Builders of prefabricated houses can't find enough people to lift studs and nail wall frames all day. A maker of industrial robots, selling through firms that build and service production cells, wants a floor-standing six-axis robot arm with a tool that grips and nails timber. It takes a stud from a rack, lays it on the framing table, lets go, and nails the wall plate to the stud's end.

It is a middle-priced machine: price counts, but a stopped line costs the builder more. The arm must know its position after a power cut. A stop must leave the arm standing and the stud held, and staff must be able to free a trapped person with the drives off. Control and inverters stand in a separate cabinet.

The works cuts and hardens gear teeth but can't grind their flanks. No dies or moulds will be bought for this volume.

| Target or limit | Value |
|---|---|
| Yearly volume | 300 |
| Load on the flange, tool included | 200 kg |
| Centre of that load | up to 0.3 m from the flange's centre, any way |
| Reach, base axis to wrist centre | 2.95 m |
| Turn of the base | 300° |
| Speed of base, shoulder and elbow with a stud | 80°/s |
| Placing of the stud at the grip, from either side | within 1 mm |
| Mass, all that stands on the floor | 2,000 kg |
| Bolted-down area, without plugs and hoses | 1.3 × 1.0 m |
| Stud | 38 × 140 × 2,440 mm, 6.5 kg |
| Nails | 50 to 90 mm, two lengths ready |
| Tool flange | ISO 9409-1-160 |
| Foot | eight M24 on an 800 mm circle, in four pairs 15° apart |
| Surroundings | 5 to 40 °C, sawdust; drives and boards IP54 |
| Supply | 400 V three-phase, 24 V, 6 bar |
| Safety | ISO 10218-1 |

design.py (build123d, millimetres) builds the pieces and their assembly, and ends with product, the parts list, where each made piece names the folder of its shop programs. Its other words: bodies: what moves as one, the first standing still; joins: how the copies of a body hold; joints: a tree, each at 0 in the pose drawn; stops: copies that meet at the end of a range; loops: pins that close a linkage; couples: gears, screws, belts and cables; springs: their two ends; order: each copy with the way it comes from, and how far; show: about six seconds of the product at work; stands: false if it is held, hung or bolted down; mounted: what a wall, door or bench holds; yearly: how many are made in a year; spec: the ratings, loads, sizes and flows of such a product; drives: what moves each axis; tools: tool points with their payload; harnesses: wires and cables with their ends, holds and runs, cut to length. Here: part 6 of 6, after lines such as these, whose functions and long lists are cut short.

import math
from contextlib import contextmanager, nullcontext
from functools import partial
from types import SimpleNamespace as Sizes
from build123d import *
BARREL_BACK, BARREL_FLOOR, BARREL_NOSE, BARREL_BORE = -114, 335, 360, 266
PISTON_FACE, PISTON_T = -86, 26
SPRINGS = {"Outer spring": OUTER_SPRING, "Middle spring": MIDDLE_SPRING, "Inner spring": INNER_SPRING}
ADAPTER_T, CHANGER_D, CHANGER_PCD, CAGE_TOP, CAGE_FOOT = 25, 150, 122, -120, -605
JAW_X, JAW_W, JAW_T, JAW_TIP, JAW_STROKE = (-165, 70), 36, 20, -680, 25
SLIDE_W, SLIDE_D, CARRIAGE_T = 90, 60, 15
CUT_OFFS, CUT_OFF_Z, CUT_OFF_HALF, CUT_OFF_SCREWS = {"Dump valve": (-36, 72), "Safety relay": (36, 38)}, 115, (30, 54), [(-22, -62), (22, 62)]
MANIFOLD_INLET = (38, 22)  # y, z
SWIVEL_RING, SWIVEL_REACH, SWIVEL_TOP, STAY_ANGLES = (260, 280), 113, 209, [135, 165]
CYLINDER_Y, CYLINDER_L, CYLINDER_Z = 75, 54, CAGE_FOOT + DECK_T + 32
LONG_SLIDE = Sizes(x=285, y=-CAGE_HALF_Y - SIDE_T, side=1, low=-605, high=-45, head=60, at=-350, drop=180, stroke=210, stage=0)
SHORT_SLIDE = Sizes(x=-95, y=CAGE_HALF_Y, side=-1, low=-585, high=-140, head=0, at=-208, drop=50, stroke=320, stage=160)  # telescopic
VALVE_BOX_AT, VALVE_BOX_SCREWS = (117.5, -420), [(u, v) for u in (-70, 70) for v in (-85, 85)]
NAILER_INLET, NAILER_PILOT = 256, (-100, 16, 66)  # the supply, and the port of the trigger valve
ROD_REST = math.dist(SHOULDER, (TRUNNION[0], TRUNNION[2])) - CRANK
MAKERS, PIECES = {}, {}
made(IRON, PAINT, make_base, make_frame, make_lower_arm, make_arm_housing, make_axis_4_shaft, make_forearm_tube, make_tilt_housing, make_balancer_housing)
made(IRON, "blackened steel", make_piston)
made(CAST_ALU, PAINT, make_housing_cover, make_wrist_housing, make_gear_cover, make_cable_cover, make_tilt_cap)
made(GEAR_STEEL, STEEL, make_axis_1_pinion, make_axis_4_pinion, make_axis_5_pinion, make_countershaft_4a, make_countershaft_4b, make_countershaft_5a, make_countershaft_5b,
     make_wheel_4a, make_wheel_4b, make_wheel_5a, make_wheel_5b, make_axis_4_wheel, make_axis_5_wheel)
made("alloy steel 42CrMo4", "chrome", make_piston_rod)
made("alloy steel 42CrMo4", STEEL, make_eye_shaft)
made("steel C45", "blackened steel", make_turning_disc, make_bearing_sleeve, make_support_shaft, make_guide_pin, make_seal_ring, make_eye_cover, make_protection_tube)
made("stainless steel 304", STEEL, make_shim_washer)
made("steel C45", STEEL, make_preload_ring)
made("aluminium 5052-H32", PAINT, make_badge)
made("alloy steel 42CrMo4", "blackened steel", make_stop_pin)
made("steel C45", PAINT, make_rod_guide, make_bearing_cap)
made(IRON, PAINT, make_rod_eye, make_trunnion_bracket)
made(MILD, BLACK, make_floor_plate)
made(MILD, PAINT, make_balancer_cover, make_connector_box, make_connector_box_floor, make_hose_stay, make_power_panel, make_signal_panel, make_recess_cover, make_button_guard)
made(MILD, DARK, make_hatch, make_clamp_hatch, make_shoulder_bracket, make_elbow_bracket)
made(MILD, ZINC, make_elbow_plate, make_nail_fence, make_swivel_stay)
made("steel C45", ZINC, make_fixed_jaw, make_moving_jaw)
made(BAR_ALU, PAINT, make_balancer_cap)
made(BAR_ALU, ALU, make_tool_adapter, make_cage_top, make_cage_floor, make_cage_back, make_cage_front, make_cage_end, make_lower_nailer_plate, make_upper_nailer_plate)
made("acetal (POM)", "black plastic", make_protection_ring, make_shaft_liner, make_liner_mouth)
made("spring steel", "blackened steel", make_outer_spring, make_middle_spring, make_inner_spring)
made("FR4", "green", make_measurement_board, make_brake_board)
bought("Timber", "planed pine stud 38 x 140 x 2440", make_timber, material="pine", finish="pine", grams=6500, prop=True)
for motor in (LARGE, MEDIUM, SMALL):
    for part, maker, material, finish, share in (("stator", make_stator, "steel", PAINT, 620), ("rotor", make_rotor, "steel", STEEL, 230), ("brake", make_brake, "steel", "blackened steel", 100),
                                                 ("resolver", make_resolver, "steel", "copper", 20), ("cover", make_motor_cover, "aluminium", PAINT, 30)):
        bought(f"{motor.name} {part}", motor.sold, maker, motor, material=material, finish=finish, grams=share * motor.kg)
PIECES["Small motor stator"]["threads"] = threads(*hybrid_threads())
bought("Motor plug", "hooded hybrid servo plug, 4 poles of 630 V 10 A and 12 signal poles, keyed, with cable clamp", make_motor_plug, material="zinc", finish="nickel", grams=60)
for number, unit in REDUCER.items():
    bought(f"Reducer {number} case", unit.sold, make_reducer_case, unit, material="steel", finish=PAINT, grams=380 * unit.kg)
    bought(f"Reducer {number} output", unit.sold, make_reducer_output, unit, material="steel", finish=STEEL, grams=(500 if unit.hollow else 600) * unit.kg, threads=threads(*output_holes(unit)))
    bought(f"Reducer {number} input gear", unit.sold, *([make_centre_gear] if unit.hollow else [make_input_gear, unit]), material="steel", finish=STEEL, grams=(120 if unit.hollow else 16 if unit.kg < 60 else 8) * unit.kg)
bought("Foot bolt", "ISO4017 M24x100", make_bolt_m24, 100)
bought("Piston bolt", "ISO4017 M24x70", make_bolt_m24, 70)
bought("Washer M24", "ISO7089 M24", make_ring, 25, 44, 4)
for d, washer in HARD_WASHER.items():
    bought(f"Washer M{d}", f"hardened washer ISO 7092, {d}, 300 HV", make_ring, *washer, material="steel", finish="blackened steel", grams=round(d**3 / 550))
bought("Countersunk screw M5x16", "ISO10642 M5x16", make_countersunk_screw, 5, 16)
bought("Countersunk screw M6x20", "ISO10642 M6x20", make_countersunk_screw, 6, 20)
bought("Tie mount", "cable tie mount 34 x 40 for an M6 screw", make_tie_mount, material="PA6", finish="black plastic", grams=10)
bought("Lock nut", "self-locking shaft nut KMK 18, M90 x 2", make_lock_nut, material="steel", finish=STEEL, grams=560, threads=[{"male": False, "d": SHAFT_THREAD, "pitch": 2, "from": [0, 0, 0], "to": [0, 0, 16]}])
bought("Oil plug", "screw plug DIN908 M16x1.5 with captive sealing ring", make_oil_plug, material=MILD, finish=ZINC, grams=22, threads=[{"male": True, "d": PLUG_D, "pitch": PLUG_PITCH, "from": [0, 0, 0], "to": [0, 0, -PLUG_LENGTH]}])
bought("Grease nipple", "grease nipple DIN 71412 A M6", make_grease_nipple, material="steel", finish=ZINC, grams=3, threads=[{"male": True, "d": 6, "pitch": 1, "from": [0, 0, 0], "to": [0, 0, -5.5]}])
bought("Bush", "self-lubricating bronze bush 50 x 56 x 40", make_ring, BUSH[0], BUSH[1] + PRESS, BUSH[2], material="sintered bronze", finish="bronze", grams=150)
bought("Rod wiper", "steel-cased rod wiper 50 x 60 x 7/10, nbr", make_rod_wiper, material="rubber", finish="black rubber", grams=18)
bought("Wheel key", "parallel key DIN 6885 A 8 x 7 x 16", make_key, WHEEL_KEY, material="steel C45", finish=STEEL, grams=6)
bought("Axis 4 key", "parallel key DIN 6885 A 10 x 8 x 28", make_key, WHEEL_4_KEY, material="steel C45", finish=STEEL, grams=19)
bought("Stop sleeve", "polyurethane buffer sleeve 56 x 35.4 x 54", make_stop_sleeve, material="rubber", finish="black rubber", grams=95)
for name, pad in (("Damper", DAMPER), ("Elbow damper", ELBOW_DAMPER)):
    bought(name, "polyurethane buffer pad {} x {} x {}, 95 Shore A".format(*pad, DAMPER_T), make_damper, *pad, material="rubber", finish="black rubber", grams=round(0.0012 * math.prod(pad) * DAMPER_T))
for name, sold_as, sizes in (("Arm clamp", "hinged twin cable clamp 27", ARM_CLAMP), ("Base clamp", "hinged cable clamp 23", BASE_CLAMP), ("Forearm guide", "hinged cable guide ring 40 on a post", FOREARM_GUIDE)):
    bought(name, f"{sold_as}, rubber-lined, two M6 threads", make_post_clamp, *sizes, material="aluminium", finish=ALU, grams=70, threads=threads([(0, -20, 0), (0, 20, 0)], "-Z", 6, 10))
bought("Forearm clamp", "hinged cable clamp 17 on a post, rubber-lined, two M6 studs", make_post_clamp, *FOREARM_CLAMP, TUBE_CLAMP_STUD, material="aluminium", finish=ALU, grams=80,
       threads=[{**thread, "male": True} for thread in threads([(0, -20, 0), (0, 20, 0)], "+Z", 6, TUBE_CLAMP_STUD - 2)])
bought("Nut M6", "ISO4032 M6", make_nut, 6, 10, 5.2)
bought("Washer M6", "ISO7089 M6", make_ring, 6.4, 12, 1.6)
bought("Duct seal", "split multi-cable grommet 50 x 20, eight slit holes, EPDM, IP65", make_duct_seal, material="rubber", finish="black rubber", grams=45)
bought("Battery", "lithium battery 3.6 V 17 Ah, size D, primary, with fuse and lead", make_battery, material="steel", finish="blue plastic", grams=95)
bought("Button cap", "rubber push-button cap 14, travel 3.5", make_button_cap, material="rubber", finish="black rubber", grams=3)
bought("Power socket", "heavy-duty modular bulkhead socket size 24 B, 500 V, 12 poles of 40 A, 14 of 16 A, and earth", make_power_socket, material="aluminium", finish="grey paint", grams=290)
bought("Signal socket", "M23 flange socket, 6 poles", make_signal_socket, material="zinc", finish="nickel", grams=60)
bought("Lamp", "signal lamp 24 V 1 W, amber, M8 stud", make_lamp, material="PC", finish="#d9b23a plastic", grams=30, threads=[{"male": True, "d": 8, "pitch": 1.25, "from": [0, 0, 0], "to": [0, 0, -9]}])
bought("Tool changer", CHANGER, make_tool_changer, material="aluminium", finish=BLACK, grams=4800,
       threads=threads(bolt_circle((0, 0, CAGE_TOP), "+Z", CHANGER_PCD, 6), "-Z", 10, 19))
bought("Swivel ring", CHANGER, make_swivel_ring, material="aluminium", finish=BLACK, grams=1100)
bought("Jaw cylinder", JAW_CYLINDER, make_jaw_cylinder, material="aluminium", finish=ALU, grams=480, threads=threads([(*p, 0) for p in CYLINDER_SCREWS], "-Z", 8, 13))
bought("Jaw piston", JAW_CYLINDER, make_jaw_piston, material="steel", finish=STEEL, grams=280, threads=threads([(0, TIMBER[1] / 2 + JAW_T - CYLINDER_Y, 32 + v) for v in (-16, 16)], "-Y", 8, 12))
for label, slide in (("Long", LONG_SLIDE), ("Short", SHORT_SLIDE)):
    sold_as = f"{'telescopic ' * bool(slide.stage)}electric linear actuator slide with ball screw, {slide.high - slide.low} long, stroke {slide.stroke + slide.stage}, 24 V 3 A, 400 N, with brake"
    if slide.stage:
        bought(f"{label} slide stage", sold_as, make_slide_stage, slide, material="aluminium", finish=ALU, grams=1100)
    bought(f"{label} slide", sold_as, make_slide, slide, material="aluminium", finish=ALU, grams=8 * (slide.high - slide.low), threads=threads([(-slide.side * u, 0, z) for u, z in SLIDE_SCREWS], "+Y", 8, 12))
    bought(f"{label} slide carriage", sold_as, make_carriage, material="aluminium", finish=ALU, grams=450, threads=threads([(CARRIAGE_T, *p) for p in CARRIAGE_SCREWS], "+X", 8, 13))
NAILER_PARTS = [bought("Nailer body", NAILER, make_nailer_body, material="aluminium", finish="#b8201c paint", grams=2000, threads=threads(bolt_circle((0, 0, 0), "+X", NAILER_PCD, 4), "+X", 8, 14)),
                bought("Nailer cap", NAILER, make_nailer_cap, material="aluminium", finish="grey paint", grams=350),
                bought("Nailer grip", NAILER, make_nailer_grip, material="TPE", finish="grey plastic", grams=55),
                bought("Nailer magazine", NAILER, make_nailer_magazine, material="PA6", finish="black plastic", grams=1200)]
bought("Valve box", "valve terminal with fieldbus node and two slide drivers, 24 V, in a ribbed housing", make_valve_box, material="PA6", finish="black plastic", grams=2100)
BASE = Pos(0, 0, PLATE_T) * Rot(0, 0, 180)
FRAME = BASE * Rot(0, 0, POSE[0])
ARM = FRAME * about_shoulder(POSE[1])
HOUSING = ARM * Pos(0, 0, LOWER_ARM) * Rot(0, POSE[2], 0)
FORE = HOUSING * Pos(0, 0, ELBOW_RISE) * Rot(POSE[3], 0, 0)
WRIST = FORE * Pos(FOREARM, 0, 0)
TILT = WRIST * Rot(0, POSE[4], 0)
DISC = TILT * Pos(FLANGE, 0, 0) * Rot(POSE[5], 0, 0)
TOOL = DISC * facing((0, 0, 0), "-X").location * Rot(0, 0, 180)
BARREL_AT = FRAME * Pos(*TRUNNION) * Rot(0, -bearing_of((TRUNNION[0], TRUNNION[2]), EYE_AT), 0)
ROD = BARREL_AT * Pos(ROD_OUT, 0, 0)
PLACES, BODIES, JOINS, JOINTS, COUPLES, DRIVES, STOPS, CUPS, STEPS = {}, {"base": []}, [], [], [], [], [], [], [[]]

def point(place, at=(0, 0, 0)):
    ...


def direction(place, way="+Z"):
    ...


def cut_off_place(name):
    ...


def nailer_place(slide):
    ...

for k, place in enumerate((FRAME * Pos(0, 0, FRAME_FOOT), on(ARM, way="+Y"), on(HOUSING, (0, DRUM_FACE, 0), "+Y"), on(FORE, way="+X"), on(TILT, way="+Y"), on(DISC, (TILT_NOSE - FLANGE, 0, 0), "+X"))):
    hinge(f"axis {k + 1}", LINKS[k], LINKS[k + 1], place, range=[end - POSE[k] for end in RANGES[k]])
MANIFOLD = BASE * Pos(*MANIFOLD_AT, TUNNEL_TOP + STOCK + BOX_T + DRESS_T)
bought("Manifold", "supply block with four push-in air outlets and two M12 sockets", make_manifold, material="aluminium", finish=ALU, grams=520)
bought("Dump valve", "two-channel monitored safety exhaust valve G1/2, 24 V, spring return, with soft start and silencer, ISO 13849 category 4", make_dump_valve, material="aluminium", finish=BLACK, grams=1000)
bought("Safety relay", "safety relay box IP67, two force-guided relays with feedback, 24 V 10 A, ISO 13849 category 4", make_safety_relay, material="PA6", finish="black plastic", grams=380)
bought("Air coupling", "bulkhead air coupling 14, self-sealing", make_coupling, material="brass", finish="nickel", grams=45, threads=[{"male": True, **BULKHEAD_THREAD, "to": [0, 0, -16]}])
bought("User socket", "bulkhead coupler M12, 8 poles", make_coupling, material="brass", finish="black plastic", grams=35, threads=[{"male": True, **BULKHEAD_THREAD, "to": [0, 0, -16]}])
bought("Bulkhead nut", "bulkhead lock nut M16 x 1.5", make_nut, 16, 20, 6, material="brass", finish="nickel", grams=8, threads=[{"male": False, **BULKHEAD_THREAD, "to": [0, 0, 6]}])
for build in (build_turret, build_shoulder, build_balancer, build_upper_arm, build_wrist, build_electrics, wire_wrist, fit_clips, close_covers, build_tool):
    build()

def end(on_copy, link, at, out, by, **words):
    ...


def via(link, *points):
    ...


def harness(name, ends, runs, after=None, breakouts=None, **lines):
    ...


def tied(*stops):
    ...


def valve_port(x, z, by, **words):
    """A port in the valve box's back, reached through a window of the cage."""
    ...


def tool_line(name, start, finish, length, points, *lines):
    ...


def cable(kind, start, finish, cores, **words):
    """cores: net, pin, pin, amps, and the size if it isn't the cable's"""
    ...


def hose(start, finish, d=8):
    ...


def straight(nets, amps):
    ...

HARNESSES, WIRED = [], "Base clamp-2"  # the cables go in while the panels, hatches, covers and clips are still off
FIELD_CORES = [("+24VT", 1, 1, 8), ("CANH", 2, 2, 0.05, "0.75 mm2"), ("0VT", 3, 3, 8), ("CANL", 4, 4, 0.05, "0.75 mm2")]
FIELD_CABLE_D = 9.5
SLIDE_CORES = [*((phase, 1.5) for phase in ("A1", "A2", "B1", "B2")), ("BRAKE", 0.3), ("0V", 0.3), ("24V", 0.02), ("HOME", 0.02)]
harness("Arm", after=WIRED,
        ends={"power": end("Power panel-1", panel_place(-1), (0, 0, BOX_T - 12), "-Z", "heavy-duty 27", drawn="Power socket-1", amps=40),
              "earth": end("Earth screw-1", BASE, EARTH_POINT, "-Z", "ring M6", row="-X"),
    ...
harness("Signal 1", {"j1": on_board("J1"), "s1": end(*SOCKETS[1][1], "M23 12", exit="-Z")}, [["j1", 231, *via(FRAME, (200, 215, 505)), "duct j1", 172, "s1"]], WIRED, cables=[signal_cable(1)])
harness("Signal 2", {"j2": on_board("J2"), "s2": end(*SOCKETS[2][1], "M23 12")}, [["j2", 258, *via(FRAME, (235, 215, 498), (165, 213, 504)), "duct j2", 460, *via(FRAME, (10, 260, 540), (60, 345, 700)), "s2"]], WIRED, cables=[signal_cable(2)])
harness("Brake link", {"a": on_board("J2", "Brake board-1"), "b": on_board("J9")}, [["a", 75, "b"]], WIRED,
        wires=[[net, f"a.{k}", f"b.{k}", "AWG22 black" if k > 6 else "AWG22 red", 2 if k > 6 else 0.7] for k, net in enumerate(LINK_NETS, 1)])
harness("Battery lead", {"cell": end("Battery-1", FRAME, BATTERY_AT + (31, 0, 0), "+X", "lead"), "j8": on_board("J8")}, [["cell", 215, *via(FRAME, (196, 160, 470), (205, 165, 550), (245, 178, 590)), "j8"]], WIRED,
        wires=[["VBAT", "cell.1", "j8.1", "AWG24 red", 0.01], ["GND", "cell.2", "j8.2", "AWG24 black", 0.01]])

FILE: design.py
harness("Dress pack",
        ends={**{f"in{k}": end("Manifold-1", MANIFOLD, (14 * k - 4, -22, 22), "-Y", "fitting") for k in (1, 2, 3)},
              "air": end("Manifold-1", MANIFOLD, (-6, -22, 22), "-Y", "fitting"),
              "field": end("Manifold-1", MANIFOLD, (-26, -22, 22), "-Y", "M12 power 4"), "user": end("Manifold-1", MANIFOLD, (-47, -22, 22), "-Y", "M12 8"),
              "coupling": end("Air coupling-1", PLACES["Air coupling"][0], (0, 0, 20), "+Z", "fitting"), "socket": end("User socket-1", PLACES["User socket"][0], (0, 0, 20), "+Z", "M12 8"),
              "swivel": end("Swivel ring-1", TILT, (224, SWIVEL_REACH, 0), "+Y", "fitting", row="+Z", pitch=15)},
        breakouts={"plate": (HOUSING, (190, 252, -125), (-1, -0.1, -0.45))},
        runs=[*([name, length, "foot"] for name, length in (("in1", 180), ("in2", 180), ("in3", 180), ("air", 180), ("field", 140), ("user", 160))),
              tied("foot", 1700, *via(BASE, (-300, -560, 120), (-60, -520, 170), (-200, -500, 330)), *via(FRAME, (-380, -480, 560)), "bracket",
                   1080, *via(FRAME, (-60, -430, 880), (200, -370, 830)), *via(ARM, (40, -270, 130)), "dress 1", 270, "dress 2", 395, "dress 3"),
              tied("dress 3", 920, *via(ARM, (-10, -290, 1130), (-20, -330, 1335)), *via(HOUSING, (-40, -190, 350)), "user saddle",
                   800, *via(HOUSING, (275, 150, 320), (350, 270, 80)), "plate"),
              ["plate", 190, "coupling"], ["plate", 145, "socket"],
              tied("dress 3", 960, *via(ARM, (5, -300, 1130), (5, -345, 1340)), *via(HOUSING, (-50, -200, 370)), "dress saddle",
                   900, *via(FORE, (260, 130, 210), (380, 220, 260), (500, 130, 200)), "tube 1", 255, "tube 2", 305, *via(WRIST, (-440, 55, 124)), "rim 1", 265, "rim 2"),
              ["rim 2", 730, *via(WRIST, (130, 180, 70), (150, 230, -90), (20, 210, -215)), "swivel"]],
        cables=[*(hose(f"in{k}", "swivel") for k in (1, 2, 3)), hose("air", "coupling", 14), cable("4x2.5 screened robot cable", "field", "swivel", FIELD_CORES, d=FIELD_CABLE_D),
                cable("8x0.25 screened robot cable", "user", "socket", straight([f"USER{k}" for k in range(1, 9)], 0.5))])

for name, unit, plug, length, line in (("Safe air", "Dump valve", "fitting", 510, hose("a", "b", 14)),
                                       ("Safe supply", "Safety relay", "M12 power 4", 417, cable("2x2.5 cable", "a", "b", FIELD_CORES[::2]))):
    inlet, depth = CUT_OFFS[unit]
    ends = {"a": end(f"{unit}-1", cut_off_place(unit), (0, -CUT_OFF_HALF[1], depth / 2), "-Y", plug), "b": end("Manifold-1", MANIFOLD, (inlet, *MANIFOLD_INLET), "+Y", plug)}
    harness(name, ends, [["a", length, *via(MANIFOLD, (inlet, 400, 40)), "b"]], cables=[line])

tool_line("Air feed", valve_port(82, -392, "fitting", row="+X", pitch=13), end("Tool changer-1", TOOL, (0, -14, CAGE_TOP - 6), "-Z", "fitting", row="+X", pitch=13),
          390, [(78, 70, -386), (20, -10, -260)], *[hose("a", "b")] * 3)
tool_line("Bus feed", valve_port(82, -418, "M12 power 4"), end("Tool changer-1", TOOL, (0, 14, CAGE_TOP - 6), "-Z", "M12 power 4"),
          340, [(65, 35, -410), (12, 12, -300)], cable("grey 4x2.5 screened robot cable", "a", "b", FIELD_CORES, d=FIELD_CABLE_D))
for k, (x, port, lengths) in enumerate(zip(JAW_X, (82, 152), ((465, 395), (295, 215))), 1):
    top = CYLINDER_Z + 32
    tool_line(f"Jaw {k} air", valve_port(port, -444, "fitting", row="+X", pitch=14), end(f"Jaw cylinder-{k}", TOOL, (x - 18, 102, top), "+Z", "fitting", row="+Y", pitch=24),
              lengths[0], [(port - 15, 50, -435), (x - 8, 60, -445)], *[hose("a", "b", 6)] * 2)
    tool_line(f"Jaw {k} switches", valve_port(port, -468, "M8 4", keyed="labelled"), end(f"Jaw cylinder-{k}", TOOL, (x + 18, 86, top), "+Z", "lead"),
              lengths[1], [(port - 10, 45, -462), (x + 22, 50, -462)], cable("grey 4x0.14 robot cable", "a", "b", straight(["+24VT", f"SHUT{k}", "0VT", f"OPEN{k}"], 0.02)))
for label, port, socket, length, points in (("Long", (152, -395), ((LONG_SLIDE.x - 20, LONG_SLIDE.y + 6, -75), "+Y"), 500, [(175, 35, -385), (240, 35, -290), (268, 25, -160), (266, -35, -85)]),
                                            ("Short", (82, -366), ((SHORT_SLIDE.x + SLIDE_W, 100, -185), "+X"), 330, [(95, 45, -345), (125, 35, -260), (105, 80, -195)])):
    tool_line(f"{label} slide", valve_port(*port, "M12 8", keyed="labelled"), end(f"{label} slide-1", TOOL, *socket, "M12 8", keyed="labelled"), length, points,
              cable("grey 8x0.34 screened robot cable", "a", "b", [(f"{label.upper()}_{net}", pin, pin, amps) for pin, (net, amps) in enumerate(SLIDE_CORES, 1)]))
tool_line("Lower nailer", valve_port(152, -368, "fitting"), end("Nailer body-1", nailer_place(LONG_SLIDE), (-58, 0, NAILER_INLET), "+Z", "fitting"),
          425, [(165, 50, -330), (215, -5, -200), (240, -60, -190)], hose("a", "b"))
tool_line("Upper nailer", end("Valve box-1", TOOL, (100, 180, VALVE_BOX_AT[1] + 114), "+Z", "fitting"), end("Nailer body-2", nailer_place(SHORT_SLIDE), (-50, 0, NAILER_INLET - 7), "+X", "fitting"),
          520, [(60, 190, -170), (-70, 200, -50)], hose("a", "b"))
tool_line("Lower trigger", valve_port(152, -420, "fitting"), end("Nailer body-1", nailer_place(LONG_SLIDE), NAILER_PILOT, "+Y", "fitting"),
          440, [(165, 60, -420), (235, 20, -470), (215, -20, -468)], hose("a", "b", 4))
tool_line("Upper trigger", end("Valve box-1", TOOL, (VALVE_BOX_AT[0] - 61, 200, VALVE_BOX_AT[1]), "-X", "fitting"), end("Nailer body-2", nailer_place(SHORT_SLIDE), NAILER_PILOT, "+Y", "fitting"),
          480, [(-40, 250, -400), (-180, 290, -250)], hose("a", "b", 4))

def copies(name):
    shape = MAKERS[name]()
    return [place * shape for place in PLACES[name]]


if __name__ == "__main__":
    assembly = Compound(children=[
        *copies("Base"),  # Base
        *copies("Frame"),  # Frame
        *copies("Lower arm"),  # Lower arm
        *copies("Arm housing"),  # Arm housing
        *copies("Axis 4 shaft"),  # Axis 4 shaft
        *copies("Forearm tube"),  # Forearm tube
        *copies("Tilt housing"),  # Tilt housing
        *copies("Balancer housing"),  # Balancer housing
        *copies("Piston"),  # Piston
        *copies("Housing cover"),  # Housing cover
        *copies("Wrist housing"),  # Wrist housing
        *copies("Gear cover"),  # Gear cover
        *copies("Cable cover"),  # Cable cover
        *copies("Tilt cap"),  # Tilt cap
        *copies("Axis 1 pinion"),  # Axis 1 pinion
        *copies("Axis 4 pinion"),  # Axis 4 pinion
        *copies("Axis 5 pinion"),  # Axis 5 pinion
        *copies("Countershaft 4a"),  # Countershaft 4a
        *copies("Countershaft 4b"),  # Countershaft 4b
        *copies("Countershaft 5a"),  # Countershaft 5a
        *copies("Countershaft 5b"),  # Countershaft 5b
        *copies("Wheel 4a"),  # Wheel 4a
        *copies("Wheel 4b"),  # Wheel 4b
        *copies("Wheel 5a"),  # Wheel 5a
        *copies("Wheel 5b"),  # Wheel 5b
        *copies("Axis 4 wheel"),  # Axis 4 wheel
        *copies("Axis 5 wheel"),  # Axis 5 wheel
        *copies("Piston rod"),  # Piston rod
        *copies("Eye shaft"),  # Eye shaft
        *copies("Turning disc"),  # Turning disc
        *copies("Bearing sleeve"),  # Bearing sleeve
        *copies("Support shaft"),  # Support shaft
        *copies("Guide pin"),  # Guide pin
        *copies("Seal ring"),  # Seal ring
        *copies("Eye cover"),  # Eye cover
        *copies("Protection tube"),  # Protection tube
        *copies("Shim washer"),  # Shim washer
        *copies("Preload ring"),  # Preload ring
        *copies("Badge"),  # Badge
        *copies("Stop pin"),  # Stop pin
        *copies("Rod guide"),  # Rod guide
        *copies("Bearing cap"),  # Bearing cap
        *copies("Rod eye"),  # Rod eye
        *copies("Trunnion bracket"),  # Trunnion bracket
        *copies("Floor plate"),  # Floor plate
        *copies("Balancer cover"),  # Balancer cover
        *copies("Connector box"),  # Connector box
        *copies("Connector box floor"),  # Connector box floor
        *copies("Hose stay"),  # Hose stay
        *copies("Power panel"),  # Power panel
        *copies("Signal panel"),  # Signal panel
        *copies("Recess cover"),  # Recess cover
        *copies("Button guard"),  # Button guard
        *copies("Hatch"),  # Hatch
        *copies("Clamp hatch"),  # Clamp hatch
        *copies("Shoulder bracket"),  # Shoulder bracket
        *copies("Elbow bracket"),  # Elbow bracket
        *copies("Elbow plate"),  # Elbow plate
        *copies("Nail fence"),  # Nail fence
        *copies("Swivel stay"),  # Swivel stay
        *copies("Fixed jaw"),  # Fixed jaw
        *copies("Moving jaw"),  # Moving jaw
        *copies("Balancer cap"),  # Balancer cap
        *copies("Tool adapter"),  # Tool adapter
        *copies("Cage top"),  # Cage top
        *copies("Cage floor"),  # Cage floor
        *copies("Cage back"),  # Cage back
        *copies("Cage front"),  # Cage front
        *copies("Cage end"),  # Cage end
        *copies("Lower nailer plate"),  # Lower nailer plate
        *copies("Upper nailer plate"),  # Upper nailer plate
        *copies("Protection ring"),  # Protection ring
        *copies("Shaft liner"),  # Shaft liner
        *copies("Liner mouth"),  # Liner mouth
        *copies("Outer spring"),  # Outer spring
        *copies("Middle spring"),  # Middle spring
        *copies("Inner spring"),  # Inner spring
        *copies("Measurement board"),  # Measurement board
        *copies("Brake board"),  # Brake board
        *copies("Timber"),  # Timber
        *copies("Large motor stator"),  # Large motor stator
        *copies("Large motor rotor"),  # Large motor rotor
        *copies("Large motor brake"),  # Large motor brake
        *copies("Large motor resolver"),  # Large motor resolver
        *copies("Large motor cover"),  # Large motor cover
        *copies("Medium motor stator"),  # Medium motor stator
        *copies("Medium motor rotor"),  # Medium motor rotor
        *copies("Medium motor brake"),  # Medium motor brake
        *copies("Medium motor resolver"),  # Medium motor resolver
        *copies("Medium motor cover"),  # Medium motor cover
        *copies("Small motor stator"),  # Small motor stator
        *copies("Small motor rotor"),  # Small motor rotor
        *copies("Small motor brake"),  # Small motor brake
        *copies("Small motor resolver"),  # Small motor resolver
        *copies("Small motor cover"),  # Small motor cover
        *copies("Motor plug"),  # Motor plug
        *copies("Reducer 1 case"),  # Reducer 1 case
        *copies("Reducer 1 output"),  # Reducer 1 output
        *copies("Reducer 1 input gear"),  # Reducer 1 input gear
        *copies("Reducer 2 case"),  # Reducer 2 case
        *copies("Reducer 2 output"),  # Reducer 2 output
        *copies("Reducer 2 input gear"),  # Reducer 2 input gear
        *copies("Reducer 3 case"),  # Reducer 3 case
        *copies("Reducer 3 output"),  # Reducer 3 output
        *copies("Reducer 3 input gear"),  # Reducer 3 input gear
        *copies("Reducer 6 case"),  # Reducer 6 case
        *copies("Reducer 6 output"),  # Reducer 6 output
        *copies("Reducer 6 input gear"),  # Reducer 6 input gear
        *copies("Foot bolt"),  # Foot bolt
        *copies("Piston bolt"),  # Piston bolt
        *copies("Washer M24"),  # Washer M24
        *copies("Washer M12"),  # Washer M12
        *copies("Washer M16"),  # Washer M16
        *copies("Countersunk screw M5x16"),  # Countersunk screw M5x16
        *copies("Countersunk screw M6x20"),  # Countersunk screw M6x20
        *copies("Tie mount"),  # Tie mount
        *copies("Lock nut"),  # Lock nut
        *copies("Oil plug"),  # Oil plug
        *copies("Grease nipple"),  # Grease nipple
        *copies("Bush"),  # Bush
        *copies("Rod wiper"),  # Rod wiper
        *copies("Wheel key"),  # Wheel key
        *copies("Axis 4 key"),  # Axis 4 key
        *copies("Stop sleeve"),  # Stop sleeve
        *copies("Damper"),  # Damper
        *copies("Elbow damper"),  # Elbow damper
        *copies("Arm clamp"),  # Arm clamp
        *copies("Base clamp"),  # Base clamp
        *copies("Forearm guide"),  # Forearm guide
        *copies("Forearm clamp"),  # Forearm clamp
        *copies("Nut M6"),  # Nut M6
        *copies("Washer M6"),  # Washer M6
        *copies("Duct seal"),  # Duct seal
        *copies("Battery"),  # Battery
        *copies("Button cap"),  # Button cap
        *copies("Power socket"),  # Power socket
        *copies("Signal socket"),  # Signal socket
        *copies("Lamp"),  # Lamp
        *copies("Tool changer"),  # Tool changer
        *copies("Swivel ring"),  # Swivel ring
        *copies("Jaw cylinder"),  # Jaw cylinder
        *copies("Jaw piston"),  # Jaw piston
        *copies("Long slide"),  # Long slide
        *copies("Long slide carriage"),  # Long slide carriage
        *copies("Short slide stage"),  # Short slide stage
        *copies("Short slide"),  # Short slide
        *copies("Short slide carriage"),  # Short slide carriage
        *copies("Nailer body"),  # Nailer body
        *copies("Nailer cap"),  # Nailer cap
        *copies("Nailer grip"),  # Nailer grip
        *copies("Nailer magazine"),  # Nailer magazine
        *copies("Valve box"),  # Valve box
        *copies("Manifold"),  # Manifold
        *copies("Dump valve"),  # Dump valve
        *copies("Safety relay"),  # Safety relay
        *copies("Air coupling"),  # Air coupling
        *copies("User socket"),  # User socket
        *copies("Bulkhead nut"),  # Bulkhead nut
        *copies("Standoff M6x40"),  # Standoff M6x40
        *copies("P-clip 23"),  # P-clip 23
        *copies("Screw M6x10"),  # Screw M6x10
        *copies("Seal 110x130"),  # Seal 110x130
        *copies("Bearing 140x175x18 outer ring"),  # Bearing 140x175x18 outer ring
        *copies("Bearing 140x175x18 inner ring"),  # Bearing 140x175x18 inner ring
        *copies("O-ring 400"),  # O-ring 400
        *copies("Dowel 12x30"),  # Dowel 12x30
        *copies("Screw M12x55"),  # Screw M12x55
        *copies("O-ring of the base"),  # O-ring of the base
        *copies("Screw M16x60"),  # Screw M16x60
        *copies("P-clip 17"),  # P-clip 17
        *copies("O-ring 130"),  # O-ring 130
        *copies("Screw M12x35"),  # Screw M12x35
        *copies("O-ring 350"),  # O-ring 350
        *copies("Screw M10x20"),  # Screw M10x20
        *copies("Screw M6x20"),  # Screw M6x20
        *copies("Screw M10x35"),  # Screw M10x35
        *copies("Seal 50x68"),  # Seal 50x68
        *copies("Bearing 50x90x23 outer ring"),  # Bearing 50x90x23 outer ring
        *copies("Bearing 50x90x23 inner ring"),  # Bearing 50x90x23 inner ring
        *copies("Screw M10x25"),  # Screw M10x25
        *copies("Screw M8x16"),  # Screw M8x16
        *copies("Screw M16x55"),  # Screw M16x55
        *copies("Screw M16x30"),  # Screw M16x30
        *copies("Bearing 120x180x38 outer ring"),  # Bearing 120x180x38 outer ring
        *copies("Bearing 120x180x38 inner ring"),  # Bearing 120x180x38 inner ring
        *copies("Seal 150x180"),  # Seal 150x180
        *copies("Bearing 100x140x25 outer ring"),  # Bearing 100x140x25 outer ring
        *copies("Bearing 100x140x25 inner ring"),  # Bearing 100x140x25 inner ring
        *copies("Bearing 20x42x15 outer ring"),  # Bearing 20x42x15 outer ring
        *copies("Bearing 20x42x15 inner ring"),  # Bearing 20x42x15 inner ring
        *copies("Dowel 8x20"),  # Dowel 8x20
        *copies("Seal 85x110"),  # Seal 85x110
        *copies("Screw M8x35"),  # Screw M8x35
        *copies("O-ring 280"),  # O-ring 280
        *copies("Screw M12x50"),  # Screw M12x50
        *copies("O-ring 110"),  # O-ring 110
        *copies("Dowel 5x32"),  # Dowel 5x32
        *copies("Screw M8x25"),  # Screw M8x25
        *copies("Seal 100x120"),  # Seal 100x120
        *copies("Bearing 100x140x16 outer ring"),  # Bearing 100x140x16 outer ring
        *copies("Bearing 100x140x16 inner ring"),  # Bearing 100x140x16 inner ring
        *copies("O-ring 138"),  # O-ring 138
        *copies("Screw M8x40"),  # Screw M8x40
        *copies("O-ring 80"),  # O-ring 80
        *copies("Bearing 60x85x13 outer ring"),  # Bearing 60x85x13 outer ring
        *copies("Bearing 60x85x13 inner ring"),  # Bearing 60x85x13 inner ring
        *copies("Screw M8x20"),  # Screw M8x20
        *copies("Screw M12x70"),  # Screw M12x70
        *copies("Screw M8x30"),  # Screw M8x30
        *copies("Screw M12x45"),  # Screw M12x45
        *copies("P-clip 34"),  # P-clip 34
        *copies("Standoff M3x10"),  # Standoff M3x10
        *copies("Screw M3x6"),  # Screw M3x6
        *copies("Standoff M3x90"),  # Standoff M3x90
        *copies("Press-in nut M6"),  # Press-in nut M6
        *copies("Press-in nut M5"),  # Press-in nut M5
        *copies("Screw M6x12"),  # Screw M6x12
        *copies("Screw M6x30"),  # Screw M6x30
        *copies("Earth screw"),  # Earth screw
        *copies("Press-in nut M4"),  # Press-in nut M4
        *copies("Screw M5x10"),  # Screw M5x10
        *copies("Screw M4x10"),  # Screw M4x10
        *copies("Screw M4x25"),  # Screw M4x25
        *copies("P-clip 27"),  # P-clip 27
        *copies("P-clip 18"),  # P-clip 18
        *copies("P-clip 15"),  # P-clip 15
        *copies("P-clip 21"),  # P-clip 21
        *copies("Standoff M6x20"),  # Standoff M6x20
        *copies("P-clip 20"),  # P-clip 20
        *copies("Screw M6x16"),  # Screw M6x16
        *copies("Screw M5x12"),  # Screw M5x12
        *copies("Screw M12x30"),  # Screw M12x30
        *copies("Screw M10x40"),  # Screw M10x40
        *copies("Screw M10x30"),  # Screw M10x30
        *copies("Screw M6x25"),  # Screw M6x25
    ])

product = {
    "name": "Six-axis timber framing robot, 200 kg at 2.95 m",
    "yearly": 300,
    "pieces": PIECES,
    "bodies": BODIES,
    "joins": JOINS,
    "joints": JOINTS,
    "stops": STOPS,
    "loops": [{"between": ["piston rod", "lower arm"], "at": point(ROD, (ROD_REST, 0, 0)), "axis": direction(FRAME, "+Y")}],
    "couples": COUPLES,
    "springs": [{"copy": f"{name}-1", "from": ["piston rod", point(ROD, (PISTON_FACE - s.back, 0, 0))], "to": ["balancer", point(BARREL_AT, (BARREL_FLOOR - s.back, 0, 0))]} for name, s in SPRINGS.items()],
    # The 200 kg include the 56 kg tool. At full stretch they ask 4700 N m of axis 3, and 10800 of axis 2, of which the balancer gives 5350.
    # Axis 2 is worst off near 45 degrees: 6200 N m, or 6800 with the load 0.3 m beyond the flange.
    "drives": DRIVES,
    "tools": [{"on": "Turning disc-1", "at": point(DISC), "payload_kg": 200}],
    "harnesses": HARNESSES,
    "order": STEPS[0],
    "stands": False,
    "mounted": ["Floor plate-1"],
    # The stud is carried to the framing table and let go. The arm lifts off it; each nailer in turn is lowered beside the frame,
    # and the arm presses its nose on the wall plate, so that the nail runs through that into the stud's end.
    "show": [{"move": {"axis 1": 35, "axis 2": 25, "axis 3": -5, "axis 5": -20, "axis 6": 10}, "seconds": 1},
             {"move": {"axis 1": 50, "axis 2": 52, "axis 3": -8, "axis 5": -45}, "seconds": 0.8},
             {"move": {"jaw 1": 20, "jaw 2": 20}, "seconds": 0.3},
             {"move": {"axis 1": 20, "axis 2": 44, "axis 3": 0.5, "axis 5": -45.5, "axis 6": -20, "lower slide": LONG_SLIDE.stroke}, "seconds": 0.8},
             {"move": {"axis 1": 24, "axis 6": -16}, "seconds": 0.3},
             {"move": {"axis 1": 6, "axis 2": 35, "axis 3": 11, "axis 5": -47, "axis 6": -34, "lower slide": 0, "upper slide": SHORT_SLIDE.stage}, "seconds": 1.6},
             {"move": {"axis 1": 11, "axis 2": 33, "axis 3": 13, "axis 6": -29}, "seconds": 0.3},
             {"move": {"axis 1": -45, "axis 2": 28, "axis 3": -22, "axis 4": 25, "axis 5": -25, "axis 6": -20, "upper slide": 0, "jaw 1": 0, "jaw 2": 0}, "seconds": 1.6},
             {"move": {f"axis {k}": 0 for k in range(1, 7)}, "seconds": 1}],
    "spec": {"grams": 1480000, "volts": 400, "mates": [["Turning disc-1", "PCD 160"], ["Base-1", "PCD 800"]]},
}
